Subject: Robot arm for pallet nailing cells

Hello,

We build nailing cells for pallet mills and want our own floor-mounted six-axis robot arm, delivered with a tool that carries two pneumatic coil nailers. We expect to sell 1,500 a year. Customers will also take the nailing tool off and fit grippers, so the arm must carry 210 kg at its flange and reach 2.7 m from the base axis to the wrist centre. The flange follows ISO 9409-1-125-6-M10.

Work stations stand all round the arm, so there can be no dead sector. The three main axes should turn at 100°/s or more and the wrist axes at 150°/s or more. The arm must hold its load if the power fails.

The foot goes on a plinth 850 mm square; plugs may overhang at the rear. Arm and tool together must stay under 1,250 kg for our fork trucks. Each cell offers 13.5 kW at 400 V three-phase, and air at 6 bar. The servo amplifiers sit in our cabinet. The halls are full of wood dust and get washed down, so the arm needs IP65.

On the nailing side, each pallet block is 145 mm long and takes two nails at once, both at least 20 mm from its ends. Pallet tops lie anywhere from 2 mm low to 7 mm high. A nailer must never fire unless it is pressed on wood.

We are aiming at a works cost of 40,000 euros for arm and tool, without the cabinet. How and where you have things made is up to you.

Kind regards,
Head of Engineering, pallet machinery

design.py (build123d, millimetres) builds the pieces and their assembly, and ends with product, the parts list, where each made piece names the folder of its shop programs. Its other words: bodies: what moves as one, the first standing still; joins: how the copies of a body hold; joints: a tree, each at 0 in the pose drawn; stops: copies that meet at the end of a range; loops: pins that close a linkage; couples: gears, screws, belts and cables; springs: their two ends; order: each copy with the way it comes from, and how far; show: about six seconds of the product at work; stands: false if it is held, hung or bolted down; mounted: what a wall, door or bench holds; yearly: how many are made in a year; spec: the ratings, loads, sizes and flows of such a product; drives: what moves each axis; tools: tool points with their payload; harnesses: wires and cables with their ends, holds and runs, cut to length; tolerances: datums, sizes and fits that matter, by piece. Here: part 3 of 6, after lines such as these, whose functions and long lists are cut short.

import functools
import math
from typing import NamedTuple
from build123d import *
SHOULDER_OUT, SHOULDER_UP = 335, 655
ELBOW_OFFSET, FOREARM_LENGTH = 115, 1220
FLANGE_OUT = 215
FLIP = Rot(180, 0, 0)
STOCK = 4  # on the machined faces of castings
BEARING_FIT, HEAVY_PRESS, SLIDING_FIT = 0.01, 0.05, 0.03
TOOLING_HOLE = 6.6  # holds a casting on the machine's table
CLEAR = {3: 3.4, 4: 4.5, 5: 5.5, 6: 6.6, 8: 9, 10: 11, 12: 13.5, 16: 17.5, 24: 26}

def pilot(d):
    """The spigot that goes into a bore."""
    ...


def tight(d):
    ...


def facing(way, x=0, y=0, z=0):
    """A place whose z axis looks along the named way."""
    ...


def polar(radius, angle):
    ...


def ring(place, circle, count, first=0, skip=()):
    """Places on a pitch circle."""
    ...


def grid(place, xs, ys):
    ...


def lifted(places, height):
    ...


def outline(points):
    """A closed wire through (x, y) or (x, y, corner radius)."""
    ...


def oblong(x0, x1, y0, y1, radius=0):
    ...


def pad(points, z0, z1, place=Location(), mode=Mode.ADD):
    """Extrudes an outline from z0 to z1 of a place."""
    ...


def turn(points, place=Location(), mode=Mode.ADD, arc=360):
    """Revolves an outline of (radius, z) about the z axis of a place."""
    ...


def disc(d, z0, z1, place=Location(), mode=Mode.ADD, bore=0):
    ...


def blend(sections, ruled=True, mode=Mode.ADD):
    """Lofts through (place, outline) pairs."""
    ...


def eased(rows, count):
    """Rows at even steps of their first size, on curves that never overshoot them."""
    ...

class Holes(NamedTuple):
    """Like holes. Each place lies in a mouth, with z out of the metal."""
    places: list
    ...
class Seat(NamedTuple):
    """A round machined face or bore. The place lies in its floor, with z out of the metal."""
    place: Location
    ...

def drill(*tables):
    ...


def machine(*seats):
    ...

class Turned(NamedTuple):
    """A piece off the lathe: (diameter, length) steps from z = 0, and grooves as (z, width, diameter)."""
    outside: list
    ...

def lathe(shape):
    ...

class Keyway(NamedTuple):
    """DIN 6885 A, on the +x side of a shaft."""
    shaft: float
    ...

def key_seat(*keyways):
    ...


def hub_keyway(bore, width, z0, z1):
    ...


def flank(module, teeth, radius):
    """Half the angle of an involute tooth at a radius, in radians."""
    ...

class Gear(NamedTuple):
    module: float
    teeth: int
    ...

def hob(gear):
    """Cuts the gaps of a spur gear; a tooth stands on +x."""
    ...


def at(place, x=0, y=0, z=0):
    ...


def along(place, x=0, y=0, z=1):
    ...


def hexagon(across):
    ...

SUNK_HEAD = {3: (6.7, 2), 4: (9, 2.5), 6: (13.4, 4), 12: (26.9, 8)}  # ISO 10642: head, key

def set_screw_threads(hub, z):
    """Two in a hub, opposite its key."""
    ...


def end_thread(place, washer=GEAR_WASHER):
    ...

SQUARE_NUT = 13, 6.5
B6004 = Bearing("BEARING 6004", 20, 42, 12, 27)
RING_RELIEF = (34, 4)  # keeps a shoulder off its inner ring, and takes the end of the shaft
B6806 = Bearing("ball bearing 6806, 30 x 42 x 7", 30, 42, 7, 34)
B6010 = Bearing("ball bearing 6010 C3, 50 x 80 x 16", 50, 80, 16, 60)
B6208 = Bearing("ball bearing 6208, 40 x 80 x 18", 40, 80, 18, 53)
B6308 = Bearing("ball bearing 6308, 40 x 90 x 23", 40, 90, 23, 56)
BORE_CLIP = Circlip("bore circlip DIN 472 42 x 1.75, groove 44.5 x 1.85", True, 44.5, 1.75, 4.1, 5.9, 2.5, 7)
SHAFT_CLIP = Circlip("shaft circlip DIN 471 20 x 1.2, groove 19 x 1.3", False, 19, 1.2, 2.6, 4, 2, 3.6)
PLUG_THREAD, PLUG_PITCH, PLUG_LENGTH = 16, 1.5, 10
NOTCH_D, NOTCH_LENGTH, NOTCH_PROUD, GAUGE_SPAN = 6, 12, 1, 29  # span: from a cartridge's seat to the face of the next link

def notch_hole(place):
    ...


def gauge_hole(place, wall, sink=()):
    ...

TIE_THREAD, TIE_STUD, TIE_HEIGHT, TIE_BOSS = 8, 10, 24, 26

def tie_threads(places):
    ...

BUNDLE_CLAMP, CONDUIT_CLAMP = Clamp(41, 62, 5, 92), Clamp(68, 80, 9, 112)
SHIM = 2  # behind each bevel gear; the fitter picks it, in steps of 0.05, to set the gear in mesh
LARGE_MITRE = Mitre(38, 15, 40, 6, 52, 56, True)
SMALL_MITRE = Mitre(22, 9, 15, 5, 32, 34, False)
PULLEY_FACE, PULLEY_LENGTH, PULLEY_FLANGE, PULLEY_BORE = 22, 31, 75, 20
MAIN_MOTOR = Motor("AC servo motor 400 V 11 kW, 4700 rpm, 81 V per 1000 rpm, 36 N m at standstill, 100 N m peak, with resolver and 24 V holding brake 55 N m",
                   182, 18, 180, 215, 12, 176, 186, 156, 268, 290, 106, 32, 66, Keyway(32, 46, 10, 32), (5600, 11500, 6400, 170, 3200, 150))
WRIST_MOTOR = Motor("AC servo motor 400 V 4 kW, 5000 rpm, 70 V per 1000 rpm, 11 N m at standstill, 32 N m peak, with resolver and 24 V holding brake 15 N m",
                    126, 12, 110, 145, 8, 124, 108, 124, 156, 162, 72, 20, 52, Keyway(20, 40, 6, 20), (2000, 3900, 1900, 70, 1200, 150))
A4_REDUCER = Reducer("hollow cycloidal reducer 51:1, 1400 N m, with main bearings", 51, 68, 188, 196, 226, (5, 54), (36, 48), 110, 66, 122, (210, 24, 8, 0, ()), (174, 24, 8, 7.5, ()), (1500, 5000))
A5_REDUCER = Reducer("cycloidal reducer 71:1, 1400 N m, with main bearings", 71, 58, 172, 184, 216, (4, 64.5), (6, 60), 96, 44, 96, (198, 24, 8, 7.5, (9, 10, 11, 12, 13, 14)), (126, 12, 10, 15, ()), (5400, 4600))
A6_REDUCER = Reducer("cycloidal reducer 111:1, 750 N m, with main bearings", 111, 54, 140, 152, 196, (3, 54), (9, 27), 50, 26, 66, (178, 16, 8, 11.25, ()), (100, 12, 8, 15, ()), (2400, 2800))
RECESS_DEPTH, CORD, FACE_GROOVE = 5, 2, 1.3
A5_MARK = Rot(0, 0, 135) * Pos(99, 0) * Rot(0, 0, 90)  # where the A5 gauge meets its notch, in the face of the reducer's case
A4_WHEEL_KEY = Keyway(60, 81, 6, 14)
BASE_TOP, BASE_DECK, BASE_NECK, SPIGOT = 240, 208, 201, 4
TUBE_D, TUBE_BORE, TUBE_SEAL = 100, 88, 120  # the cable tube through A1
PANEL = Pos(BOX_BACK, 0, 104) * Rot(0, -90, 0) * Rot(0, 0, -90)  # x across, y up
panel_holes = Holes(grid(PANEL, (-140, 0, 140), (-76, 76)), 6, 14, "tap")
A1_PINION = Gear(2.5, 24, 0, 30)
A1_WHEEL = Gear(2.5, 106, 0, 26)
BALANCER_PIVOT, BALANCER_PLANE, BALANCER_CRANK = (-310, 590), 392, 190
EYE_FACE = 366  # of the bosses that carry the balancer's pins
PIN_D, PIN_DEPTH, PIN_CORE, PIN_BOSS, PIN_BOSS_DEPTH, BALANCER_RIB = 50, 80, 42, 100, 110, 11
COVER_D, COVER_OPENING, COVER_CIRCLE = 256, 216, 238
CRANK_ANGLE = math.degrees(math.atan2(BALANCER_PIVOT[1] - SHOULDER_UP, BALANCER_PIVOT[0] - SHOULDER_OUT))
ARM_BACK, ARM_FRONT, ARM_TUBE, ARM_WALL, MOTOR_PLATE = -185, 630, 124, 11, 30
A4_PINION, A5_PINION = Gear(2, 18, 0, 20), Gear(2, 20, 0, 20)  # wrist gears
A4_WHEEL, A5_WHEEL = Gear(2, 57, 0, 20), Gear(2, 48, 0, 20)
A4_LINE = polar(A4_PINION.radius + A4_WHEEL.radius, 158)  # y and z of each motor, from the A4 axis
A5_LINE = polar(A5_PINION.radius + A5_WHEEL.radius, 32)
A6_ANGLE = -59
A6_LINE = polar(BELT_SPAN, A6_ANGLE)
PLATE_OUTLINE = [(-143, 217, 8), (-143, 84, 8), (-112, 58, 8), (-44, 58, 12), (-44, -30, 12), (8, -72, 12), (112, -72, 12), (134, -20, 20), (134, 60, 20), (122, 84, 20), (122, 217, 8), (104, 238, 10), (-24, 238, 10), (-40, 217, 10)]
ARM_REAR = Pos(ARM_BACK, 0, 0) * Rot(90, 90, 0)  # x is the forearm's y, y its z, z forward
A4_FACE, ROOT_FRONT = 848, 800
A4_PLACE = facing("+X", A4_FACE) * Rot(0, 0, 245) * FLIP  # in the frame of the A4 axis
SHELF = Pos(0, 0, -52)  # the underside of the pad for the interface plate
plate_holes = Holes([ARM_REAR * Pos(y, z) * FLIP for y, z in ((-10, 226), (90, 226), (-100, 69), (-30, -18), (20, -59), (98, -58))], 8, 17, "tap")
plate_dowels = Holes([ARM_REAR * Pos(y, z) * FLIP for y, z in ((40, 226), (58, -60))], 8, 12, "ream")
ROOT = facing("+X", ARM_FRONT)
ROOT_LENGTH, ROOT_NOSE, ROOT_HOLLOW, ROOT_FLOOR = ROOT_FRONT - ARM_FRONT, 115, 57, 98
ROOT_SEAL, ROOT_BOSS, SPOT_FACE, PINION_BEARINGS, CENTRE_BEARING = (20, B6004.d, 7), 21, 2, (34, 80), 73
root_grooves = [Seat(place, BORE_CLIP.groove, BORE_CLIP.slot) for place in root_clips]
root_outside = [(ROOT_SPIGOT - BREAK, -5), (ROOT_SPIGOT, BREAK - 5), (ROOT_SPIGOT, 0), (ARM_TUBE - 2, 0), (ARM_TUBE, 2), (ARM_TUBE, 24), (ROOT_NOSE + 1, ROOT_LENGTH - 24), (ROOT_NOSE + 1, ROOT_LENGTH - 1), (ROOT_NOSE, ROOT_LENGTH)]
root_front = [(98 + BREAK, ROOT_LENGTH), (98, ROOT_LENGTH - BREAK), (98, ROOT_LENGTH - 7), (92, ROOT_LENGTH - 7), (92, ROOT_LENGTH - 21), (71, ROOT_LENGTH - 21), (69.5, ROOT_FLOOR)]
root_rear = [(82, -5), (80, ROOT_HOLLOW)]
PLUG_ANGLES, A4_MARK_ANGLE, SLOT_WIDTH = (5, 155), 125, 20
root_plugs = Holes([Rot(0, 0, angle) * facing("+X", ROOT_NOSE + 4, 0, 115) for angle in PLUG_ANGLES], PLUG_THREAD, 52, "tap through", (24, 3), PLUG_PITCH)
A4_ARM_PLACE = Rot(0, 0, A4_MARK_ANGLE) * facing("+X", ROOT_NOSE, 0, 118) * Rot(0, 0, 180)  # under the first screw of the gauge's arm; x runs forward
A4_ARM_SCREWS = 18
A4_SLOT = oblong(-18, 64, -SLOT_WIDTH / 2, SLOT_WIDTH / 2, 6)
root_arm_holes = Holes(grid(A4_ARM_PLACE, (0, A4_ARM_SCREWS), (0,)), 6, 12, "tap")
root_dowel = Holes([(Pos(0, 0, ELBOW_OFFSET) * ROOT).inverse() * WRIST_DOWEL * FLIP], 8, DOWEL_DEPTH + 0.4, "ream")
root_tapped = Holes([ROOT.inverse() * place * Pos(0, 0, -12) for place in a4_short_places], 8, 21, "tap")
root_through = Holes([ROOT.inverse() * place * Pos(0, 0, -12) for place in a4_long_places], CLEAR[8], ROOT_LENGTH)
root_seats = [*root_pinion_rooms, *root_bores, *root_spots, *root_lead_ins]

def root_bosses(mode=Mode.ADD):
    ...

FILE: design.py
def make_wrist_root():
    with BuildPart() as root:
        turn([(0, ROOT_HOLLOW), *root_rear[::-1], *root_outside, *root_front, (0, ROOT_FLOOR)])
        root_bosses()
        machine(*root_seats, *root_grooves)
        pad(A4_SLOT, 0, 8, A4_ARM_PLACE, Mode.SUBTRACT)
        drill(root_tapped, root_through, root_plugs, root_arm_holes, root_dowel)
    return root.part


# ---------------------------------------------------------------- wrist body (origin at the wrist centre)
NECK_BACK, NECK_FLANGE, NECK_PLATE, NECK_HUB, NECK_SIDE = A4_FACE - FOREARM_LENGTH, 98, 14, 56, -68
A5_FACE = 116
A5_PLACE = facing("+Y", y=A5_FACE) * FLIP
NECK_RIM, NECK_RIM_D = A5_FACE - A5_REDUCER.rim[1], 216
NECK_ROOT = facing("-X", NECK_BACK)
NECK_ROWS = [(NECK_BACK + 8, 62, 68, 30), (-290, 57, 64, 26), (-160, 54, 55, 24), (-60, 53, 49, 22), (-10, 50, 47, 22)]  # x, half width, half height, bevel
FRONT_BEARING = LARGE_MITRE.back + SHIM  # behind the wrist centre
REAR_SEAT = B6308.width + 1
neck_a4_holes = Holes([Pos(-FOREARM_LENGTH, 0, 0) * A4_PLACE * place * FLIP for place in A4_REDUCER.carrier_holes.places], CLEAR[8], NECK_PLATE)
neck_a5_holes = Holes([A5_PLACE * place * FLIP for place in A5_REDUCER.case_places(A5_REDUCER.rim[1])], CLEAR[8], 16)
neck_plugs = Holes([facing("+X", NECK_HUB + 2, -8), Pos(-285, 0, 0) * Rot(36, 0, 0) * Pos(0, 0, 70)], PLUG_THREAD, 30, "tap through", pitch=PLUG_PITCH)
A4_MARK = A4_FACE + NECK_PLATE / 2  # along the forearm
neck_notch = notch_hole(facing("+X", A4_MARK - FOREARM_LENGTH) * Rot(0, 0, A4_MARK_ANGLE) * facing("+X", NECK_FLANGE) * Rot(0, 0, 90))
# the swing frame's nose meets a pad on the neck at each end of A5
A5_PAD, A5_PAD_THICK, A5_PAD_SCREWS = oblong(-18, 18, -22, 22, 6), 5, 30
a5_pad_places = [Rot(angle, 0, 0) * Pos(-140, 0, 55) for angle in (0, 180)]
neck_pad_holes = Holes([spot for place in a5_pad_places for spot in ring(place, A5_PAD_SCREWS, 2, 90)], 4, 12, "tap")
neck_seats = [Seat(NECK_ROOT, 2 * NECK_FLANGE + 10, 2 * STOCK, pilot(A4_REDUCER.recess), fit=True, mouth=SPIGOT), Seat(NECK_ROOT * Pos(0, 0, SPIGOT), 122, STOCK, cored=84),
              Seat(NECK_ROOT * Pos(0, 0, SPIGOT - REAR_SEAT), B6308.d, REAR_SEAT, cored=84, fit=True, mouth=REAR_SEAT), Seat(facing("-X", -26), B6208.d, 70, cored=72, fit=True),
              Seat(facing("+Y", y=NECK_RIM), 228, STOCK, cored=86), Seat(facing("+Y", y=NECK_RIM - 5), A5_REDUCER.body, 5, cored=86, fit=True, mouth=5),
              Seat(facing("-Y", y=NECK_SIDE), 124, STOCK, cored=70), Seat(facing("-Y", y=NECK_SIDE + 24), B6010.seat, 24, cored=70, fit=True, mouth=24)]


@functools.cache
def neck_skin():
    with BuildPart() as skin:
        sections = []
        for x, wide, high, bevel in eased(NECK_ROWS, 8):
            corners = [(wide, bevel - high), (wide, high - bevel), (wide - bevel, high), (bevel - wide, high), (-wide, high - bevel), (-wide, bevel - high), (bevel - wide, -high), (wide - bevel, -high)]
            sections.append((ARM_REAR * Pos(0, 0, x - ARM_BACK), [(*corner, 26) for corner in corners]))
        blend(sections, ruled=False)
        turn([(0, -NECK_PLATE - 12), (62, -NECK_PLATE - 12), (76, -NECK_PLATE), (NECK_FLANGE, -NECK_PLATE, 2), (NECK_FLANGE, STOCK), (59, STOCK), (58, 2 * STOCK), (0, 2 * STOCK)], NECK_ROOT)
        turn([(0, NECK_SIDE - STOCK), (NECK_HUB - 4, NECK_SIDE - STOCK), (NECK_HUB, -50, 30), (NECK_HUB, 30, 6), (84, NECK_RIM - 16, 6), (NECK_RIM_D / 2, NECK_RIM - 16, 2), (NECK_RIM_D / 2, NECK_RIM + STOCK), (0, NECK_RIM + STOCK)], facing("+Y"))
        for boss in neck_plugs.places:
            disc(30, -10, 0, boss)
        for place in a5_pad_places:
            blend([(place * Pos(0, 0, z), oblong(-20 - grow, 20 + grow, -23 - grow, 23 + grow, 6)) for z, grow in ((-14, 3), (0, 0))])
    return skin.part


@functools.cache
def neck_room():
    with BuildPart() as room:
        turn([(0, -20), (36, -20), (36, FRONT_BEARING + 28), (42, FRONT_BEARING + 36), (42, 30 - NECK_BACK), (0, 30 - NECK_BACK)], facing("-X"))
        turn([(0, -100), (35, -100), (35, -41), (46, -41, 4), (46, 34, 4), (43, 42), (43, 90), (0, 90)], facing("+Y"))
    return room.part


def make_wrist_body():
    with BuildPart() as neck:
        add(neck_skin())
        add(neck_room(), mode=Mode.SUBTRACT)
        machine(*neck_seats)
        drill(neck_a4_holes, neck_a5_holes, neck_plugs, neck_notch, neck_pad_holes)
    return neck.part


@functools.cache
def make_a5_pad():
    with BuildPart() as stop:
        pad(A5_PAD, 0, A5_PAD_THICK)
        drill(Holes(ring(Pos(0, 0, A5_PAD_THICK), A5_PAD_SCREWS, 2, 90), CLEAR[4], A5_PAD_THICK, countersink=SUNK_HEAD[4][0]))
    return stop.part


# ---------------------------------------------------------------- swing frame (origin at the wrist centre, x to the flange)
CROSS_GEAR, LAY_GEAR = Gear(2, 54, 0, 18), Gear(2, 50, 0, 18)
LAY_SHAFT = CROSS_GEAR.radius + LAY_GEAR.radius
CASE_INNER, CASE_FLOOR, CASE_FACE, COVER_THICK = -70, -86, -119, 6
GEAR_CASE = [(-72, -70, 42), (164, -70, 42), (164, 70, 42), (-72, 70, 42)]
CHEEK_OUTER, CHEEK_FLOOR = 144, 130
A6_FACE = 199
A6_PLACE = facing("+X", A6_FACE) * FLIP
HEAD_FRONT = A6_FACE - A6_REDUCER.rim[1]
SLEEVE_D, SLEEVE_SCREWS = 50, 64
cartridges = [facing("-Y", x) for x in (0, LAY_SHAFT)]
head_cover_holes = Holes([facing("-Y", x, CASE_FACE, z * way) for x, z in ((-50, 48), (52, 61), (146, 49)) for way in (1, -1)], 5, 11, "tap")
head_sleeve_holes = Holes([place for line in cartridges for place in ring(line * Pos(0, 0, -CASE_FLOOR), SLEEVE_SCREWS, 3)], 4, 8, "tap")
head_a5_holes = Holes([A5_PLACE * place * Pos(0, 0, CHEEK_FLOOR - A5_FACE) for place in A5_REDUCER.carrier_holes.places], CLEAR[10], CHEEK_FLOOR - A5_FACE)
head_a6_holes = Holes([A6_PLACE * place for place in A6_REDUCER.case_places(A6_REDUCER.rim[1], down=True)], 8, 14, "tap")
head_tooling = Holes(ring(facing("+Y", y=CHEEK_OUTER), 180, 4, skip=(0,)), TOOLING_HOLE, CHEEK_OUTER - A5_FACE)
A5_SPOT = A5_FACE - A5_REDUCER.rim[0] + GAUGE_SPAN  # the seat of the A5 gauge
head_gauge = gauge_hole(A5_PLACE * A5_MARK * Pos(0, 0, A5_FACE - CHEEK_OUTER) * FLIP, CHEEK_OUTER - A5_FACE, (20, CHEEK_OUTER - A5_SPOT))
A6_MARK_ANGLE, A6_MARK, A6_ARM_SCREWS = 45, A6_FACE + 6, 14
A6_ARM_PLACE = facing("+X", 150) * Rot(0, 0, A6_MARK_ANGLE) * facing("+X", 101) * Rot(0, 0, 180)  # under the first screw of the gauge's arm; x runs forward
A6_SLOT = oblong(-22, 36, -SLOT_WIDTH / 2, SLOT_WIDTH / 2, 6)
head_arm_holes = Holes(grid(A6_ARM_PLACE, (0, A6_ARM_SCREWS), (0,)), 5, 10, "tap")
head_spare_holes = Holes(grid(Pos(0, -96, GEAR_CASE[2][1]), (24, 44), (0,)), 6, 8, "tap")  # for a holder of the user's
head_plugs = Holes([facing("+Z", LAY_SHAFT, -12, 35)], PLUG_THREAD, 16, "tap through", pitch=PLUG_PITCH)
head_seats = [Seat(facing("-Y", y=CASE_FLOOR), CROSS_GEAR.tip + 6, CASE_FLOOR - CASE_FACE, cored=100), Seat(facing("-Y", LAY_SHAFT, CASE_FLOOR), LAY_GEAR.tip + 4, CASE_FLOOR - CASE_FACE, cored=96),
              Seat(facing("-Y", y=CASE_INNER + 1), SLEEVE_D, CASE_INNER + 1 - CASE_FLOOR, fit=True, mouth=CASE_INNER + 1 - CASE_FLOOR), Seat(facing("-Y", LAY_SHAFT, -11), SLEEVE_D, -11 - CASE_FLOOR, cored=44, fit=True, mouth=-11 - CASE_FLOOR),
              Seat(facing("+Y", y=CHEEK_FLOOR), 152, CHEEK_OUTER - CHEEK_FLOOR + 1, cored=88), Seat(facing("+Y", y=A5_FACE - STOCK - 1), A5_REDUCER.recess, CHEEK_FLOOR - A5_FACE + STOCK + 1, cored=88, fit=True, mouth=CHEEK_FLOOR - A5_FACE + STOCK + 1),
              Seat(facing("+X", HEAD_FRONT), 212, STOCK, cored=144), Seat(facing("+X", A6_FACE - A6_REDUCER.width - 1), A6_REDUCER.body, A6_REDUCER.width + 1 - A6_REDUCER.rim[1], cored=144, fit=True, mouth=A6_REDUCER.width + 1 - A6_REDUCER.rim[1]),
              Seat(facing("+X", LAY_SHAFT + 12), 50, A6_FACE - A6_REDUCER.width - LAY_SHAFT - 12, cored=44)]
CHEEK_PAD, HEAD_NOSE = 152, 101  # the diameter of the face for the A5 reducer; the radius round the A6 reducer


@functools.cache
def head_skin():
    side, nose = facing("-Y"), facing("+X")
    with BuildPart() as skin:
        pad(GEAR_CASE, -CASE_INNER, -CASE_FACE + STOCK, side)
        turn([(0, A5_FACE - STOCK), (CHEEK_PAD / 2, A5_FACE - STOCK), (CHEEK_PAD / 2 + 1, A5_FACE + 1), (107, A5_FACE + 1, 2), (105, CHEEK_OUTER, 12), (0, CHEEK_OUTER)], facing("+Y"))
        blend([(ARM_REAR * Pos(0, 0, x - ARM_BACK), oblong(y0, y1, -half, half, 8)) for x, y0, y1, half in ((36, A5_FACE + 2, CHEEK_OUTER - 3, 92), (114, A5_FACE + 2, CHEEK_OUTER - 5, 56))])
        blend([(ARM_REAR * Pos(0, 0, x - ARM_BACK), oblong(y0, y1, -half, half, 8)) for x, y0, y1, half in ((114, 30, CHEEK_OUTER - 5, 56), (140, 30, 128, 62), (HEAD_FRONT - 4, 30, 98, 56))])
        turn([(0, 118), (62, 118), (HEAD_NOSE, 146, 8), (HEAD_NOSE, HEAD_FRONT + STOCK), (0, HEAD_FRONT + STOCK)], nose)
        blend([(ARM_REAR * Pos(0, 0, x - ARM_BACK), oblong(y0, -30, -half, half, 10)) for x, y0, half in ((116, -112, 56), (140, -112, 66), (HEAD_FRONT - 3, -104, 56))])
        turn([(0, -31), (32, -31, 12), (32, 80), (0, 80)], cartridges[1])
        disc(62, LAY_SHAFT, 124, nose)
        disc(26, -14, 0, head_plugs.places[0])
        disc(28, A5_FACE + 2 - CHEEK_OUTER, 0, head_gauge.places[0])
        pad(oblong(-9, HEAD_FRONT - 152, -16, 16, 4), -14, 3, A6_ARM_PLACE)
    return skin.part


@functools.cache
def head_room():
    with BuildPart() as room:
        disc(100, STOCK - CASE_FLOOR, 150, facing("-Y"))
        disc(96, STOCK - CASE_FLOOR, 150, cartridges[1])
        turn([(0, -23), (22, -23, 6), (22, 100), (0, 100)], cartridges[1])
        turn([(0, LAY_SHAFT), (21.8, LAY_SHAFT), (21.8, A6_FACE - A6_REDUCER.width - 2), (72, A6_FACE - A6_REDUCER.width - 2), (72, 200), (0, 200)], facing("+X"))
    return room.part


def head_eye():
    with BuildPart() as eye:
        disc(88, 100, 160, facing("+Y"))
    return eye.part


def make_swing_frame():
    with BuildPart() as head:
        add(head_skin())
        add([head_room(), head_eye()], mode=Mode.SUBTRACT)
        pad(oblong(-80, 180, -80, 80), -CASE_FACE, -CASE_FACE + STOCK + 1, facing("-Y"), Mode.SUBTRACT)
        disc(CHEEK_PAD + 6, A5_FACE - STOCK - 1, A5_FACE, facing("+Y"), Mode.SUBTRACT)
        machine(*head_seats)
        pad(A6_SLOT, 0, 5, A6_ARM_PLACE, Mode.SUBTRACT)
        drill(head_tooling, head_cover_holes, head_sleeve_holes, head_a5_holes, head_a6_holes, head_gauge, head_arm_holes, head_spare_holes, head_plugs)
    return head.part


class GaugeArm(NamedTuple):
    """A length of flat bar that lies in a slot and holds a gauge over the next link. Its origin lies under its first screw."""
    thick: float
    screw: int
    screws: float
    reach: float

    @property
    def ends(self):
        return -8, self.reach + 8

    @property
    def fixing(self):
        return Holes(grid(Pos(0, 0, self.thick), (0, self.screws), (0,)), CLEAR[self.screw], self.thick)

    @property
    def gauge(self):
        return gauge_hole(Pos(self.reach, 0, self.thick), self.thick)


def gauge_arm(arm):
    with BuildPart() as bar:
        pad(oblong(*arm.ends, -SLOT_WIDTH / 2, SLOT_WIDTH / 2), 0, arm.thick)
        drill(arm.fixing, arm.gauge)
    return bar.part


GAUGE_ARMS = {"A4 gauge arm": GaugeArm(12, 6, A4_ARM_SCREWS, A4_MARK - at(ROOT * A4_ARM_PLACE)[0]), "A6 gauge arm": GaugeArm(8, 5, A6_ARM_SCREWS, A6_MARK - at(A6_ARM_PLACE)[0])}


def make_a4_gauge_arm():
    return gauge_arm(GAUGE_ARMS["A4 gauge arm"])


def make_a6_gauge_arm():
    return gauge_arm(GAUGE_ARMS["A6 gauge arm"])


# ---------------------------------------------------------------- gears and shafts
A1_WHEEL_BLANK = Turned([(A1_WHEEL.tip, A1_WHEEL.width)], [(130, 8), (236, A1_WHEEL.width - 8)])
a1_wheel_holes = Holes(ring(Pos(0, 0, 8), 150, 6), CLEAR[8], 8)
CABLE_TUBE = Turned([(TUBE_D + tight(TUBE_D), 36), (TUBE_D + 8, 1.5), (TUBE_D, 186)], [(TUBE_BORE, 223.5)])


class Wheel(NamedTuple):
    """A bought spur gear with ground flanks, which is keyed on its shaft."""
    gear: Gear
    bore: float
    key: int
    hub: tuple = ()
    pressed: bool = True

    @property
    def blank(self):
        outside = [(self.gear.tip, self.gear.width), *([self.hub] if self.hub else [])]
        return Turned(outside, [(self.bore - tight(self.bore) * self.pressed, sum(length for _, length in outside))])


# the A1 pinion slides on, so that no press loads the motor's bearings; it stands proud of the shaft's end, and a screw and washer clamp it to the shoulder
PINION_PROUD = 1
WHEELS = {"A1 pinion": Wheel(A1_PINION, MAIN_MOTOR.shaft, MAIN_MOTOR.key.width, (48, 10 + PINION_PROUD), pressed=False), "A4 wheel": Wheel(A4_WHEEL, A4_WHEEL_KEY.shaft, 6), "A5 wheel": Wheel(A5_WHEEL, 36, 6),
          "A4 pinion": Wheel(A4_PINION, SMALL_MITRE.bore, SMALL_MITRE.key), "A5 pinion": Wheel(A5_PINION, SMALL_MITRE.bore, SMALL_MITRE.key), "Cross gear": Wheel(CROSS_GEAR, 18, 6), "Lay gear": Wheel(LAY_GEAR, 18, 6)}


def keyed_wheel(wheel):
    with BuildPart() as part:
        lathe(wheel.blank)
        hub_keyway(wheel.bore, wheel.key, 0, wheel.blank.length)
        hob(wheel.gear)
    return part.part


def make_a1_pinion():
    return keyed_wheel(WHEELS["A1 pinion"])


def make_a4_pinion():
    return keyed_wheel(WHEELS["A4 pinion"])


def make_a5_pinion():
    return keyed_wheel(WHEELS["A5 pinion"])


def make_a4_wheel():
    return keyed_wheel(WHEELS["A4 wheel"])


def make_a5_wheel():
    return keyed_wheel(WHEELS["A5 wheel"])


def make_cross_gear():
    return keyed_wheel(WHEELS["Cross gear"])


def make_lay_gear():
    return keyed_wheel(WHEELS["Lay gear"])


def make_a1_wheel():
    with BuildPart() as wheel:
        lathe(A1_WHEEL_BLANK)
        hob(A1_WHEEL)
        drill(a1_wheel_holes)
    return wheel.part


def make_cable_tube():
    with BuildPart() as tube:
        lathe(CABLE_TUBE)
    return tube.part


class Shaft(NamedTuple):
    blank: Turned
    keyways: list
    teeth: list = []  # splines
    threads: list = []


def keyed_shaft(shaft):
    with BuildPart() as part:
        lathe(shaft.blank)
        key_seat(*shaft.keyways)
        drill(*shaft.threads)
        for gear in shaft.teeth:
            hob(gear)
    return part.part


SPLINE, SPLINE_NECK, SPLINE_PLAY = Gear(1, 17, 0, 20), (12, 14), 0.03  # involute; the neck, by length and diameter, is the hob's run-out
SPLINE_SOCKET, SPLINE_RELIEF = 24, (4, 20.5)
SPLINE_END = SPLINE.width + SPLINE_NECK[0]


def spline_outline():
    """The socket round a spline; a gap lies on +x."""
    radii = [SPLINE.radius + SPLINE.module * k for k in (-1.1, -0.5, 0, 0.5, 1.25)]
    half = [math.degrees(flank(SPLINE.module, SPLINE.teeth, r) + SPLINE_PLAY / r) for r in radii]
    return [polar(r, 360 * k / SPLINE.teeth + way * a) for k in range(SPLINE.teeth) for way in (-1, 1) for r, a in list(zip(radii, half))[::-way]]


class DriveTube(NamedTuple):
    """A connecting shaft. It is a tube, so that it doesn't whirl. Its rear end is keyed on its driver; its front end slides on a greased spline.

    On the stub shaft it is pressed. On a motor it slides on, so that no press loads the motor's bearings, and two set screws lock it."""
    d: float
    journal: float
    key: int
    start: float
    end: float
    pressed: bool
    bore: float = 16

    @property
    def blank(self):
        length = self.end - self.start
        return Turned([(self.d, length)], [(self.journal + (-tight(self.journal) if self.pressed else BEARING_FIT), TUBE_SOCKET), (self.bore, length - TUBE_SOCKET)], bore_grooves=[(length - SPLINE_SOCKET - SPLINE_RELIEF[0], *SPLINE_RELIEF)])

    @property
    def run_out(self):
        """Where the keyway's tool leaves the cut."""
        return Holes([facing("+X", self.d / 2, 0, TUBE_SOCKET + 2)], 8, self.d / 2)

    @property
    def threads(self):
        return [] if self.pressed else [set_screw_threads(self.d, TUBE_SOCKET / 2)]


def drive_tube(tube):
    with BuildPart() as part:
        lathe(tube.blank)
        drill(tube.run_out, *tube.threads)
        hub_keyway(tube.journal, tube.key, 0, TUBE_SOCKET + 2)
        pad(spline_outline(), tube.blank.length - SPLINE_SOCKET, tube.blank.length, mode=Mode.SUBTRACT)
    return part.part


# places along the forearm
MOTOR_FACE = ARM_BACK - MOTOR_PLATE
TUBE_SOCKET, END_FLOAT, A6_JOURNAL, SPACER_RING = 26, 1.5, 17, (20, 26, 3)
PINION_START, INNER_START = ARM_FRONT - 14, ARM_FRONT + 22
A5_WHEEL_AT, A4_WHEEL_AT = 733, A4_FACE - 91
# the A6 stub shaft is located: a retainer shuts its bearing in the motor plate, and circlips hold bearing, spacer and pulley on the shaft
CLIP_END = 3.5  # a circlip's groove with the land behind it
STUB_BEARING = ARM_BACK - B6004.width

STUB_START, PULLEY_AT = STUB_BEARING - CLIP_END, STUB_BEARING + B6004.width + SPACER_RING[2]
STUB_JOURNAL = PULLEY_AT + PULLEY_LENGTH + CLIP_END - STUB_START
STUB_CLIPS = (CLIP_END - SHAFT_CLIP.slot, STUB_JOURNAL - CLIP_END)
MITRE_SEAT = 16  # a shaft ends just short of its gear's face, so that the end washer bears on the gear
REAR_BEARING = A4_FACE - SPIGOT + REAR_SEAT - B6308.width
BEARING_SHIM = (70, B6308.d - 0.1, REAR_BEARING - A4_FACE + RECESS_DEPTH)  # chosen to clamp the outer ring that locates the A5 tube
INNER_LENGTH = FOREARM_LENGTH - SMALL_MITRE.back + MITRE_SEAT - INNER_START
TUBE_START = ARM_FRONT + ROOT_FLOOR - B6806.width
TUBE_LENGTH = FOREARM_LENGTH - 38 - TUBE_START
INNER_SEAT = ARM_FRONT + CENTRE_BEARING - INNER_START
NEEDLES = (20, 26, 16)  # HK 2016
DRIVE_TUBES = {"Drive tube": DriveTube(32, WRIST_MOTOR.shaft, 6, MOTOR_FACE + WRIST_MOTOR.reach - TUBE_SOCKET, PINION_START + SPLINE_SOCKET - END_FLOAT, pressed=False),
               "A6 drive tube": DriveTube(26, A6_JOURNAL, 5, STUB_START + STUB_JOURNAL, INNER_START + SPLINE_SOCKET - END_FLOAT, pressed=True)}
# the A6 shaft's bearing lies between two shims and two circlips; what is taken from one shim and added to the other sets its bevel gear
INNER_SHIMS = (INNER_SEAT - SHIM, INNER_SEAT + B6004.width)
INNER_CLIPS = (INNER_SHIMS[0] - SHAFT_CLIP.slot, INNER_SHIMS[1] + SHIM)


def pinion_shaft(pinion, wheel_at):
    shoulder, seat = ARM_FRONT + PINION_BEARINGS[1] + B6004.width - PINION_START, wheel_at - PINION_START
    blank = Turned([(SPLINE.tip, SPLINE_END), (20 + BEARING_FIT, shoulder - SPLINE_END), (26, seat - shoulder), (pinion.bore, pinion.gear.width - 1)], grooves=[(SPLINE.width, *SPLINE_NECK)])
    return Shaft(blank, [Keyway(pinion.bore, seat + 10, pinion.key, 12)], [SPLINE], [end_thread(Pos(0, 0, blank.length))])


SHAFTS = {"A4 pinion shaft": pinion_shaft(WHEELS["A4 pinion"], A4_WHEEL_AT), "A5 pinion shaft": pinion_shaft(WHEELS["A5 pinion"], A5_WHEEL_AT),
          "A6 stub shaft": Shaft(Turned([(20 + BEARING_FIT, CLIP_END + B6004.width), (PULLEY_BORE, STUB_JOURNAL - CLIP_END - B6004.width), (A6_JOURNAL, 24)], grooves=[(z, SHAFT_CLIP.slot, SHAFT_CLIP.groove) for z in STUB_CLIPS]),
                                 [Keyway(PULLEY_BORE, STUB_CLIPS[1] - PULLEY_LENGTH / 2, 6, 20), Keyway(A6_JOURNAL, STUB_JOURNAL + 12, 5, 20)]),
          "A6 inner shaft": Shaft(Turned([(SPLINE.tip, SPLINE_END), (20 + BEARING_FIT, INNER_SHIMS[1] - SPLINE_END), (20, INNER_LENGTH - INNER_SHIMS[1] - MITRE_SEAT), (SMALL_MITRE.bore, MITRE_SEAT)],
                                         grooves=[(SPLINE.width, *SPLINE_NECK), *((z, SHAFT_CLIP.slot, SHAFT_CLIP.groove) for z in INNER_CLIPS)]), [Keyway(SMALL_MITRE.bore, INNER_LENGTH - MITRE_SEAT / 2, 5, 12)], [SPLINE],
                                  [end_thread(Pos(0, 0, INNER_LENGTH))]),
          "A5 tube": Shaft(Turned([(B6806.bore + BEARING_FIT, A5_WHEEL_AT - TUBE_START), (WHEELS["A5 wheel"].bore, A5_WHEEL.width), (39, REAR_BEARING - A5_WHEEL_AT - A5_WHEEL.width), (40 + BEARING_FIT, B6308.width), (46, FOREARM_LENGTH - FRONT_BEARING - B6208.width - REAR_BEARING - B6308.width), (40 + BEARING_FIT, B6208.width), (40, 20)],
                                  [(22, TUBE_LENGTH - NEEDLES[2]), (NEEDLES[1] - tight(NEEDLES[1]), NEEDLES[2])]), [Keyway(WHEELS["A5 wheel"].bore, A5_WHEEL_AT - TUBE_START + 10, 6, 14), Keyway(40, TUBE_LENGTH - 10, 6, 14)]),
          "Cross shaft": Shaft(Turned([(SMALL_MITRE.bore, MITRE_SEAT + SHIM), (20 + BEARING_FIT, 20), (25, 16), (20 + BEARING_FIT, 19), (18, 20)]), [Keyway(SMALL_MITRE.bore, MITRE_SEAT / 2, 5, 12), Keyway(18, 83, 6, 14)],
                               threads=[end_thread(FLIP)])}
CROSS_SHAFT_START, SLEEVE_START, SLEEVE_FLANGE = SMALL_MITRE.back - MITRE_SEAT, 41, 4  # from the middle of the wrist
SLEEVE_BEARINGS = (SLEEVE_START + 3, CROSS_SHAFT_START + 54)
SLEEVE_RING, SLEEVE_RING_AT, SLEEVE_CLIP_AT = (47, 1.5), 37, SLEEVE_BEARINGS[1] + B6004.width - SLEEVE_START
SLEEVE = Turned([(SLEEVE_D - BEARING_FIT, -CASE_FLOOR - SLEEVE_START), (SLEEVE_SCREWS + 12, SLEEVE_FLANGE)], [(36, 3), (B6004.seat, SLEEVE_FLANGE - CASE_FLOOR - SLEEVE_START - 3)],
                [(SLEEVE_RING_AT - 1, 2, SLEEVE_D - 1.6 * SLEEVE_RING[1])], [(SLEEVE_CLIP_AT, BORE_CLIP.slot, BORE_CLIP.groove)])
sleeve_holes = Holes(ring(Pos(0, 0, SLEEVE.length), SLEEVE_SCREWS, 3), CLEAR[4], SLEEVE_FLANGE, countersink=SUNK_HEAD[4][0])
SPUR_AT = CROSS_SHAFT_START + 73


def make_a4_pinion_shaft():
    return keyed_shaft(SHAFTS["A4 pinion shaft"])


def make_a5_pinion_shaft():
    return keyed_shaft(SHAFTS["A5 pinion shaft"])


@functools.cache
def make_drive_tube():
    return drive_tube(DRIVE_TUBES["Drive tube"])


def make_a6_drive_tube():
    return drive_tube(DRIVE_TUBES["A6 drive tube"])


def make_a6_stub_shaft():
    return keyed_shaft(SHAFTS["A6 stub shaft"])


def make_a6_inner_shaft():
    return keyed_shaft(SHAFTS["A6 inner shaft"])


def make_a5_tube():
    return keyed_shaft(SHAFTS["A5 tube"])


@functools.cache
def make_cross_shaft():
    return keyed_shaft(SHAFTS["Cross shaft"])


@functools.cache
def make_bearing_sleeve():
    with BuildPart() as sleeve:
        lathe(SLEEVE)
        drill(sleeve_holes)
    return sleeve.part


# ---------------------------------------------------------------- flange, caps and covers
# ISO 9409-1-125-6-M10: 160 h8 outside, 80 H7 inside, six M10 and a 10 H7 pin hole on 125
FLANGE_THICK, FLANGE_D, FLANGE_BORE, FLANGE_CIRCLE = FLANGE_OUT - A6_FACE, 160, 80, 125
FLANGE = Turned([(pilot(A6_REDUCER.recess), SPIGOT), (FLANGE_D, FLANGE_THICK)], [(PLUG_THREAD - PLUG_PITCH, FLANGE_THICK + SPIGOT - 8), (FLANGE_BORE, 8)])
FLANGE_FACE = Pos(0, 0, FLANGE.length)
flange_threads = Holes(ring(FLANGE_FACE, FLANGE_CIRCLE, 6, 30), 10, FLANGE_THICK, "tap through")
flange_pin_hole = Holes(ring(FLANGE_FACE, FLANGE_CIRCLE, 1), 10, 10, "ream")
flange_plugs = Holes([Pos(0, 0, FLANGE.bore[0][1])], PLUG_THREAD, FLANGE.bore[0][1], "tap through", pitch=PLUG_PITCH)  # drains A6
flange_fixing = Holes(ring(FLANGE_FACE, *A6_REDUCER.carrier_bolts[:2], A6_REDUCER.carrier_bolts[3]), CLEAR[8], FLANGE_THICK, sink=(14, 9))
flange_notch = notch_hole(Rot(0, 0, A6_MARK_ANGLE) * facing("+X", FLANGE_D / 2, 0, FLANGE.length + A6_MARK - FLANGE_OUT) * Rot(0, 0, 90))


def make_tool_flange():
    with BuildPart() as flange:
        lathe(FLANGE)
        drill(flange_threads, flange_pin_hole, flange_fixing, flange_plugs, flange_notch)
    return flange.part


CAP_PLATE = 4
A5_CAP = Turned([(pilot(A5_REDUCER.recess), CHEEK_FLOOR - A5_FACE + SPIGOT), (150, CAP_PLATE)], [(84, CHEEK_FLOOR - A5_FACE + 2)])
cap_holes = Holes(ring(Pos(0, 0, A5_CAP.length), *A5_REDUCER.carrier_bolts[:2], A5_REDUCER.carrier_bolts[3]), CLEAR[10], CAP_PLATE)


def make_a5_cap():
    with BuildPart() as cap:
        lathe(A5_CAP)
        drill(cap_holes)
    return cap.part


GASKET_THICK, GASKET_GAP = 1.5, 1.2  # free and squeezed
GEAR_COVER = facing("-Y", y=CASE_FACE - GASKET_GAP)
gear_cover_holes = Holes([GEAR_COVER.inverse() * place * Pos(0, 0, GASKET_GAP + COVER_THICK) for place in head_cover_holes.places], CLEAR[5], COVER_THICK)


def make_gear_cover():
    with BuildPart() as cover:
        pad(GEAR_CASE, 0, COVER_THICK)
        drill(gear_cover_holes)
    return cover.part


COVER_GAP = 0.2
link_cover_clear = Holes(ring(Pos(0, 0, COVER_THICK), COVER_CIRCLE, 6, skip=(2, 3, 4)), CLEAR[6], COVER_THICK)
link_cover_threads = Holes(ring(Pos(0, 0, COVER_THICK), CONDUIT_CLAMP.screws, 1), 6, COVER_THICK, "tap through")


def link_cover_face():
    with BuildSketch() as half:
        Circle(COVER_D / 2)
        Circle((CONDUIT_CLAMP.spigot + 1) / 2, mode=Mode.SUBTRACT)
        split(bisect_by=Plane.YZ.offset(COVER_GAP / 2))
    return half.sketch.face()


@functools.cache
def make_link_cover():
    """Two of these close a hub of the link arm round the cables, once they are laid, and carry a conduit clamp."""
    face = link_cover_face()
    with BuildPart() as cover:
        extrude(face, COVER_THICK, dir=(0, 0, 1))
        drill(link_cover_clear, link_cover_threads)
    return cover.part


PLATE = ARM_REAR * Pos(0, 0, -MOTOR_PLATE)
wrist_motor_places = [Pos(y, ELBOW_OFFSET + z) * Rot(0, 0, turned) for (y, z), turned in ((A4_LINE, -90), (A5_LINE, 0), (A6_LINE, 180))]  # on the plate
wrist_motor_holes = Holes([place * bolt * FLIP for place in wrist_motor_places[:2] for bolt in WRIST_MOTOR.bolts], 8, 15, "tap")
# the A6 motor slides along its belt, either way, to fit and to tension it; its screws go through slots into square nuts, which lie in pockets
BELT_SLIDE, NUT_FLOOR = 2, 20
belt_slots = [Pos(*at(wrist_motor_places[2] * bolt)) * Rot(0, 0, A6_ANGLE) for bolt in WRIST_MOTOR.bolts]
BELT_SLOT = oblong(-BELT_SLIDE - CLEAR[8] / 2, BELT_SLIDE + CLEAR[8] / 2, -CLEAR[8] / 2, CLEAR[8] / 2, CLEAR[8] / 2)
NUT_POCKET = oblong(-12.5, 12.5, -SQUARE_NUT[0] / 2 - 0.2, SQUARE_NUT[0] / 2 + 0.2, 4)
plate_clear = Holes([PLATE.inverse() * place * Pos(0, 0, MOTOR_PLATE) for place in plate_holes.places], CLEAR[8], MOTOR_PLATE)
plate_pins = Holes([PLATE.inverse() * place * Pos(0, 0, MOTOR_PLATE) for place in plate_dowels.places], 8, MOTOR_PLATE, "ream")
plate_shaft_ways = [Seat(place * Pos(0, 0, MOTOR_PLATE + 0.5) * FLIP, d, MOTOR_PLATE + 0.5) for place, d in zip(wrist_motor_places, (38, 38, PULLEY_FLANGE + 2 * BELT_SLIDE + 1))]
plate_pilots = [Seat(place * Pos(0, 0, 5) * FLIP, WRIST_MOTOR.pilot + play, 5, cored=way.d, fit=not play, mouth=5)
                for place, way, play in zip(wrist_motor_places, plate_shaft_ways, (0, 0, 2 * BELT_SLIDE))]
plate_bearing_seat = Seat(Pos(0, ELBOW_OFFSET, MOTOR_PLATE - B6004.width), B6004.seat, B6004.width, fit=True, mouth=B6004.width)
RETAINER, RETAINER_SCREWS, RETAINER_PLACE = (36, 64, 2), 53, Pos(0, ELBOW_OFFSET, MOTOR_PLATE)  # bore, diameter and thickness
retainer_threads = Holes(ring(RETAINER_PLACE, RETAINER_SCREWS, 3, 90), 3, 7, "tap")
retainer_holes = Holes(ring(Pos(0, 0, RETAINER[2]), RETAINER_SCREWS, 3, 90), CLEAR[3], RETAINER[2], countersink=SUNK_HEAD[3][0])
plate_relief = Seat(plate_bearing_seat.place * Pos(0, 0, -RING_RELIEF[1]), *RING_RELIEF)
plate_back_holes = Holes([Pos(0, ELBOW_OFFSET) * FLIP], 10, at(plate_relief.place)[2])  # for a pin that backs the stub shaft while its tube is pressed on; the A5 motor covers it
MOTOR_PLATE_OUTLINE = [*PLATE_OUTLINE[:6], (134, -72, 12), *PLATE_OUTLINE[8:]]  # with a corner for the tie of the A5 cables
plate_tie = Pos(122, -58) * FLIP * Rot(0, 0, 90)


def make_motor_plate():
    with BuildPart() as plate:
        pad(MOTOR_PLATE_OUTLINE, 0, MOTOR_PLATE)
        machine(*plate_shaft_ways, *plate_pilots, plate_bearing_seat, plate_relief)
        drill(wrist_motor_holes, plate_clear, plate_pins, plate_back_holes, retainer_threads, tie_threads([plate_tie]))
        for place in belt_slots:
            pad(BELT_SLOT, 0, NUT_FLOOR, place, Mode.SUBTRACT)
            pad(NUT_POCKET, NUT_FLOOR, MOTOR_PLATE, place, Mode.SUBTRACT)
    return plate.part


def make_bearing_retainer():
    with BuildPart() as retainer:
        disc(RETAINER[1], 0, RETAINER[2], bore=RETAINER[0])
        drill(retainer_holes)
    return retainer.part


# ---------------------------------------------------------------- balancer
PIN_SPACER, PIN_WASHER = (PIN_D + 0.2, 62, 6), (CLEAR[12], 62, 6)
EYE_WIDTH = 2 * (BALANCER_PLANE - EYE_FACE - PIN_SPACER[2])
# the pin has no shoulder or groove to notch it; a screw through it holds it on the floor of its bore, and the washer under that screw holds the eye
BALANCER_PIN = Turned([(PIN_D + HEAVY_PRESS, PIN_DEPTH), (PIN_D - 0.05, PIN_SPACER[2] + EYE_WIDTH + 0.5)])
pin_bore = Holes([Pos(0, 0, BALANCER_PIN.length)], CLEAR[12], BALANCER_PIN.length)
BALANCER_LENGTH = math.dist(BALANCER_PIVOT, (SHOULDER_OUT, SHOULDER_UP)) - BALANCER_CRANK
BALANCER = Pos(BALANCER_PIVOT[0], BALANCER_PLANE, BALANCER_PIVOT[1]) * Rot(0, -90 - CRANK_ANGLE, 0)  # z toward the rod's eye
BARREL_BORE, ROD_D, BARREL_START, BARREL_END, PISTON, ACCUMULATOR_THREAD = 63, 35, 60, 372, 44, 20
# the cylinder pulls, so its accumulators stand on a gallery that opens into the rod side, beyond the piston's stroke; the other side breathes
GALLERY, GALLERY_PORT = Pos(-44, 0), BARREL_END - 10
accumulator_places = [facing("-X", -52, 0, z) for z in (130, 260)]


@functools.cache
def make_balancer_pin():
    with BuildPart() as pin:
        lathe(BALANCER_PIN)
        drill(pin_bore)
    return pin.part


@functools.cache
def make_pin_washer():
    with BuildPart() as washer:
        disc(PIN_WASHER[1], 0, PIN_WASHER[2], bore=PIN_WASHER[0])
    return washer.part


def balancer_eye(z):
    """Its bearing is drawn as a plain bore."""
    disc(96, -EYE_WIDTH / 2, EYE_WIDTH / 2, facing("+Y", z=z))
    disc(PIN_D, -EYE_WIDTH, EYE_WIDTH, facing("+Y", z=z), Mode.SUBTRACT)


def make_balancer_barrel():
    with BuildPart() as barrel:
        turn([(0, BARREL_START - 6), (44, BARREL_START - 6, 4), (44, BARREL_END + 30, 4), (0, BARREL_END + 30)])
        pad(oblong(-26, 26, -EYE_WIDTH / 2 + 1, EYE_WIDTH / 2 - 1), 0, BARREL_START)
        balancer_eye(0)
        disc(22, 116, GALLERY_PORT + 14, GALLERY)
        for port in accumulator_places:
            disc(44, -16, 8, port)
            disc(ACCUMULATOR_THREAD, -6, 8, port, Mode.SUBTRACT)
        disc(10, 124, GALLERY_PORT + 4, GALLERY, Mode.SUBTRACT)
        disc(8, 0, 20, GALLERY * facing("+X", z=GALLERY_PORT), Mode.SUBTRACT)
        disc(4, 0, 50, facing("+X", z=BARREL_START + 11), Mode.SUBTRACT)
        disc(BARREL_BORE, BARREL_START + 8, BARREL_END, mode=Mode.SUBTRACT)
        disc(ROD_D + 0.1, BARREL_END, BARREL_END + 30, mode=Mode.SUBTRACT)
    return barrel.part


def make_balancer_rod():
    with BuildPart() as rod:
        disc(BARREL_BORE - 0.1, BARREL_START + 14, BARREL_START + 14 + PISTON)
        disc(ROD_D, BARREL_START + 14, BALANCER_LENGTH - 30)
        balancer_eye(BALANCER_LENGTH)
    return rod.part


@functools.cache
def make_accumulator():
    with BuildPart() as bottle:
        turn([(5, -4), (ACCUMULATOR_THREAD / 2, -4), (ACCUMULATOR_THREAD / 2, 8), (18, 8), (18, 20), (52, 22, 34), (52, 118, 40), (9, 120), (9, 130), (0, 130), (0, 114), (46, 113, 36), (46, 28, 30), (5, 27)])
    return bottle.part


# ---------------------------------------------------------------- bent sheet
class Channel(NamedTuple):
    """A sheet with parallel bends. Its flat lies on z = 0 with the bends along y; x = 0 lies on the leg that stays flat."""
    thickness: float
    legs: list  # straight lengths, from -x to +x
    angles: list  # between them, folded up positive
    still: int  # the leg that stays flat; it starts at x = 0
    shapes: list  # for each leg an outline in (along, y), or a (from, to) span of y
    cuts: list  # (leg, outline) windows and (leg, along, y, d) holes
    radius: float

    def places(self):
        """Where each leg starts; z runs through the sheet."""
        places = {self.still: Location()}
        for k in range(self.still, len(self.angles)):
            places[k + 1] = places[k] * Pos(self.legs[k], 0) * self.fold(self.angles[k])
        for k in range(self.still - 1, -1, -1):
            places[k] = places[k + 1] * self.fold(self.angles[k]).inverse() * Pos(-self.legs[k], 0)
        return [places[k] for k in range(len(self.legs))]

    def pivot(self, angle):
        return self.thickness + self.radius if angle > 0 else -self.radius

    def fold(self, angle):
        return Pos(0, 0, self.pivot(angle)) * Rot(0, -angle, 0) * Pos(0, 0, -self.pivot(angle))

    def shape(self, k):
        return oblong(0, self.legs[k], *self.shapes[k]) if isinstance(self.shapes[k], tuple) else self.shapes[k]

    def span(self, k):
        """The width of the bend after leg k."""
        ys = [p[1] for p in self.shape(k) if p[0] == self.legs[k]]
        return min(ys), max(ys)

    def spot(self, k, x, y, top=True):
        return self.places()[k] * (Pos(x, y, self.thickness) if top else Pos(x, y) * FLIP)


def fold(sheet):
    with BuildPart() as part:
        places = sheet.places()
        for k, place in enumerate(places):
            pad(sheet.shape(k), 0, sheet.thickness, place)
            if k < len(sheet.angles):
                end, angle = place * Pos(sheet.legs[k], 0), sheet.angles[k]
                edge = end * Rot(90, 90, 0) * Face(outline(oblong(*sheet.span(k), 0, sheet.thickness)))
                revolve(edge, Axis(at(end, z=sheet.pivot(angle)), along(end, 0, -math.copysign(1, angle), 0)), abs(angle))
        for leg, *cut in sheet.cuts:
            if len(cut) == 1:
                pad(cut[0], 0, sheet.thickness, places[leg], Mode.SUBTRACT)
            else:
                disc(cut[2], 0, sheet.thickness, places[leg] * Pos(*cut[:2]), Mode.SUBTRACT)
    return part.part


def clamp_cuts(leg, x, y=0):
    return [(leg, x, y, BUNDLE_CLAMP.spigot + 1), *((leg, x, y + way * BUNDLE_CLAMP.screws / 2, 6) for way in (1, -1))]


# holds the cables above A1, a little aside so that their loop clears the link arm, and a tie for the resolver cables
MAST_CLAMP, MAST_TIE = (1, 44, -120), (1, 77, -55)
MAST = Channel(6, [138, 90], [90], 0, [[(0, -36, 8), (44, -36), (126, -180), (138, -180), (138, -42), (126, -42), (60, 36), (0, 36, 8)], [(0, -180), (90, -180, 12), (90, -42, 12), (0, -42)]],
               [*((0, 20, y, CLEAR[8]) for y in (-20, 20)), *clamp_cuts(*MAST_CLAMP), (*MAST_TIE, TIE_THREAD)], 6)
# holds the cables in the base, behind the connector panel
PANEL_THICK, STAY_CLAMP = 4, (2, 48, 0)
PANEL_FACE = PANEL * Pos(0, 0, GASKET_GAP + PANEL_THICK)
STAY = Channel(6, [30, 192, 90], [90, 90], 0, [[(0, -36, 6), (30, -36), (30, 36), (0, 36, 6)], [(0, -36), (192, -58), (192, 58), (0, 36)], [(0, -58), (90, -58, 12), (90, 58, 12), (0, 58)]],
               [(0, 14, y, 5) for y in (-20, 20)] + clamp_cuts(*STAY_CLAMP), 6)
STAY_PLACE = PANEL * Pos(0, -18, GASKET_GAP) * Rot(0, 0, -90) * FLIP
# the interface plate beside the elbow: x outward, y forward
SHELF_FRONT, SHELF_LENGTH, SHELF_WIDTH, SHELF_THICK = 530, 310, 270, 5
SHELF_PLACE = SHELF * Pos(SHELF_FRONT - SHELF_LENGTH, -22, -SHELF_THICK) * Rot(0, 0, -90)
SHELF_AIR, SHELF_SIGNAL, SHELF_SPARES = [(160, 52), (160, 122)], (160, 236), (34, 16)
SOCKET_THREAD, SOCKET_PITCH, SOCKET_HOLE, SOCKET_NUT = 20, 1.5, 20.3, (24, 3)


class Socket(NamedTuple):
    """A heavy-duty bulkhead housing with its insert; it lies along y."""
    name: str
    screws: float

    @property
    def window(self):
        return oblong(-17.5, 17.5, 9 - self.screws / 2, self.screws / 2 - 9, 3)

    @property
    def bolts(self):
        return grid(Location(), (-16, 16), (-self.screws / 2, self.screws / 2))


MOTOR_SOCKET = Socket("heavy-duty connector size 24B, bulkhead housing with 36 contacts, 500 V 40 A", 130)
SIGNAL_SOCKET = Socket("heavy-duty connector size 10B, 10 contacts, 16 A, with hood and locking levers", 83)
SHELF_SHEET = Channel(SHELF_THICK, [SHELF_WIDTH, 52], [-90], 0, [[(0, 26, 8), (60, 0), (SHELF_WIDTH, 0), (SHELF_WIDTH, SHELF_LENGTH), (110, SHELF_LENGTH, 10), (60, 160), (0, 134, 8)],
                                                        [(0, 0), (52, 0, 6), (52, SHELF_LENGTH, 6), (0, SHELF_LENGTH)]],
                      [*((0, 18, y, CLEAR[8]) for y in (50, 110)), (0, 18, 80, CLEAR[6]), *((0, 232, y, SHELF_SPARES[0]) for y in (30, 88, 146, 258)), *((0, 240, y, SHELF_SPARES[1]) for y in (196, 220, 292)),
                       *((0, *spot, SOCKET_HOLE) for spot in SHELF_AIR), (0, [(x + SHELF_SIGNAL[0], y + SHELF_SIGNAL[1], r) for x, y, r in SIGNAL_SOCKET.window]),
                       *((0, *at(Pos(*SHELF_SIGNAL) * bolt)[:2], 4) for bolt in SIGNAL_SOCKET.bolts), *((1, 28, y, 26) for y in (80, 134, 188, 242))], SHELF_THICK)


def make_cable_mast():
    return fold(MAST)


def make_cable_stay():
    return fold(STAY)


def make_interface_plate():
    return fold(SHELF_SHEET)


# ---------------------------------------------------------------- connector panel
PANEL_OUTLINE = oblong(-149, 149, -85, 85, 8)
PANEL_MOTOR = Pos(0, 26) * Rot(0, 0, 90)
PANEL_ROUND, PANEL_AIR, PANEL_EARTH = [(-104, -26), (-64, -26)], [(64, -26), (104, -26)], (104, 30)
panel_cuts = [(0, *at(PANEL.inverse() * place)[:2], CLEAR[6]) for place in panel_holes.places]
PANEL_SHEET = Channel(PANEL_THICK, [0], [], 0, [PANEL_OUTLINE],
                      [*panel_cuts, (0, [(*at(PANEL_MOTOR, x, y)[:2], r) for x, y, r in MOTOR_SOCKET.window]), *((0, *at(PANEL_MOTOR * bolt)[:2], CLEAR[4]) for bolt in MOTOR_SOCKET.bolts),
                       *((0, *spot, SOCKET_HOLE) for spot in PANEL_ROUND + PANEL_AIR), (0, *PANEL_EARTH, 8), *((0, x, -32, CLEAR[5]) for x in (-20, 20))], 0)
GASKET_SHEET = Channel(GASKET_THICK, [0], [], 0, [PANEL_OUTLINE], [*panel_cuts, (0, oblong(-130, 130, -64, 64, 20))], 0)
GEAR_GASKET_SHEET = Channel(GASKET_THICK, [0], [], 0, [GEAR_CASE], [*((0, *at(place)[:2], CLEAR[5]) for place in gear_cover_holes.places), (0, oblong(-54, LAY_SHAFT + 50, -52, 52, 50))], 0)
BONDED_SEAL = (5.7, 10, 1)
COVER_GASKET_SHEET = Channel(GASKET_THICK, [0], [], 0, [oblong(-COVER_D / 2, COVER_D / 2, -COVER_D / 2, COVER_D / 2, COVER_D / 2)],
                             [(0, 0, 0, CONDUIT_CLAMP.spigot - 0.4), *((0, *at(place)[:2], CLEAR[6]) for place in ring(Location(), COVER_CIRCLE, 6))], 0)  # bridges the joint of two link covers, and grips the clamp's spigot
# a hood shuts the back of the motor socket, and its six cables leave through one gland
HOOD_OUTLINE, HOOD_ROOM, HOOD_HEIGHT, HOOD_FLOOR, HOOD_THREAD, HOOD_CABLES = oblong(-32, 32, -75, 75, 8), oblong(-26, 26, -57, 57, 8), 70, 10, 50, 38
hood_holes = Holes([bolt * FLIP for bolt in MOTOR_SOCKET.bolts], 4, 12, "tap")
hood_gland_hole = Holes([Pos(0, 0, HOOD_HEIGHT)], HOOD_THREAD, HOOD_FLOOR, "tap through", pitch=1.5)
HOOD_GASKET_SHEET = Channel(GASKET_THICK, [0], [], 0, [HOOD_OUTLINE], [(0, HOOD_ROOM), *((0, *at(bolt)[:2], CLEAR[4]) for bolt in MOTOR_SOCKET.bolts)], 0)


def make_connector_panel():
    return fold(PANEL_SHEET)


def make_panel_gasket():
    return fold(GASKET_SHEET)


def make_gear_gasket():
    return fold(GEAR_GASKET_SHEET)


@functools.cache
def make_cover_gasket():
    return fold(COVER_GASKET_SHEET)


def make_hood_gasket():
    return fold(HOOD_GASKET_SHEET)


def make_socket_hood():
    with BuildPart() as hood:
        pad(HOOD_OUTLINE, 0, HOOD_HEIGHT)
        pad(HOOD_ROOM, 0, HOOD_HEIGHT - HOOD_FLOOR, mode=Mode.SUBTRACT)
        drill(hood_holes, hood_gland_hole)
    return hood.part


def make_hood_gland():
    """The six holes of its insert are drawn as one."""
    with BuildPart() as gland:
        turn([(0, -9), (HOOD_THREAD / 2, -9), (HOOD_THREAD / 2, 0), (26, 0), (26, 32, 5), (0, 32)])
        pad(hexagon(55), 0, 6)
        disc(HOOD_CABLES, -9, 32, mode=Mode.SUBTRACT)
    return gland.part


@functools.cache
def make_socket(socket):
    half = socket.screws / 2
    with BuildPart() as housing:
        pad(oblong(-21.5, 21.5, -half - 5, half + 5, 4), 0, 4)
        pad(oblong(-21.5, 21.5, 5 - half, half - 5, 5), 4, 27)
        pad(oblong(-17, 17, 10 - half, half - 10, 3), -14, 0)
        pad(oblong(-18, 18, 8 - half, half - 8, 3), 14, 27, mode=Mode.SUBTRACT)
        for way in (1, -1):
            pad(oblong(-8, 8, 12, 44, 4), 21.5, 23.5, Rot(0, 0, 90 - 90 * way) * Rot(90, 90, 0))
        drill(Holes(lifted(socket.bolts, 4), CLEAR[4], 4))
    return housing.part


def make_signal_hood():
    half = SIGNAL_SOCKET.screws / 2 - 5
    with BuildPart() as hood:
        pad(oblong(-17.9, 17.9, 3.1 - half, half - 3.1, 3), 15, 27)
        blend([(Pos(0, 0, z), oblong(-wide, wide, -long, long, 5)) for z, wide, long in ((27, 21.5, half), (46, 21.5, half), (72, 21, half - 1), (86, 16, 20))])
        pad(hexagon(24), 86, 92)
        turn([(0, 92), (11, 92), (11, 106, 4), (0, 106)])
    return hood.part


@functools.cache
def make_round_socket(size):
    """An M23 or M12 panel socket."""
    with BuildPart() as socket:
        disc(SOCKET_THREAD, -10, 0)
        pad(hexagon(26), 0, 5)
        disc(size, 5, size + 1, bore=size - 4)
    return socket.part
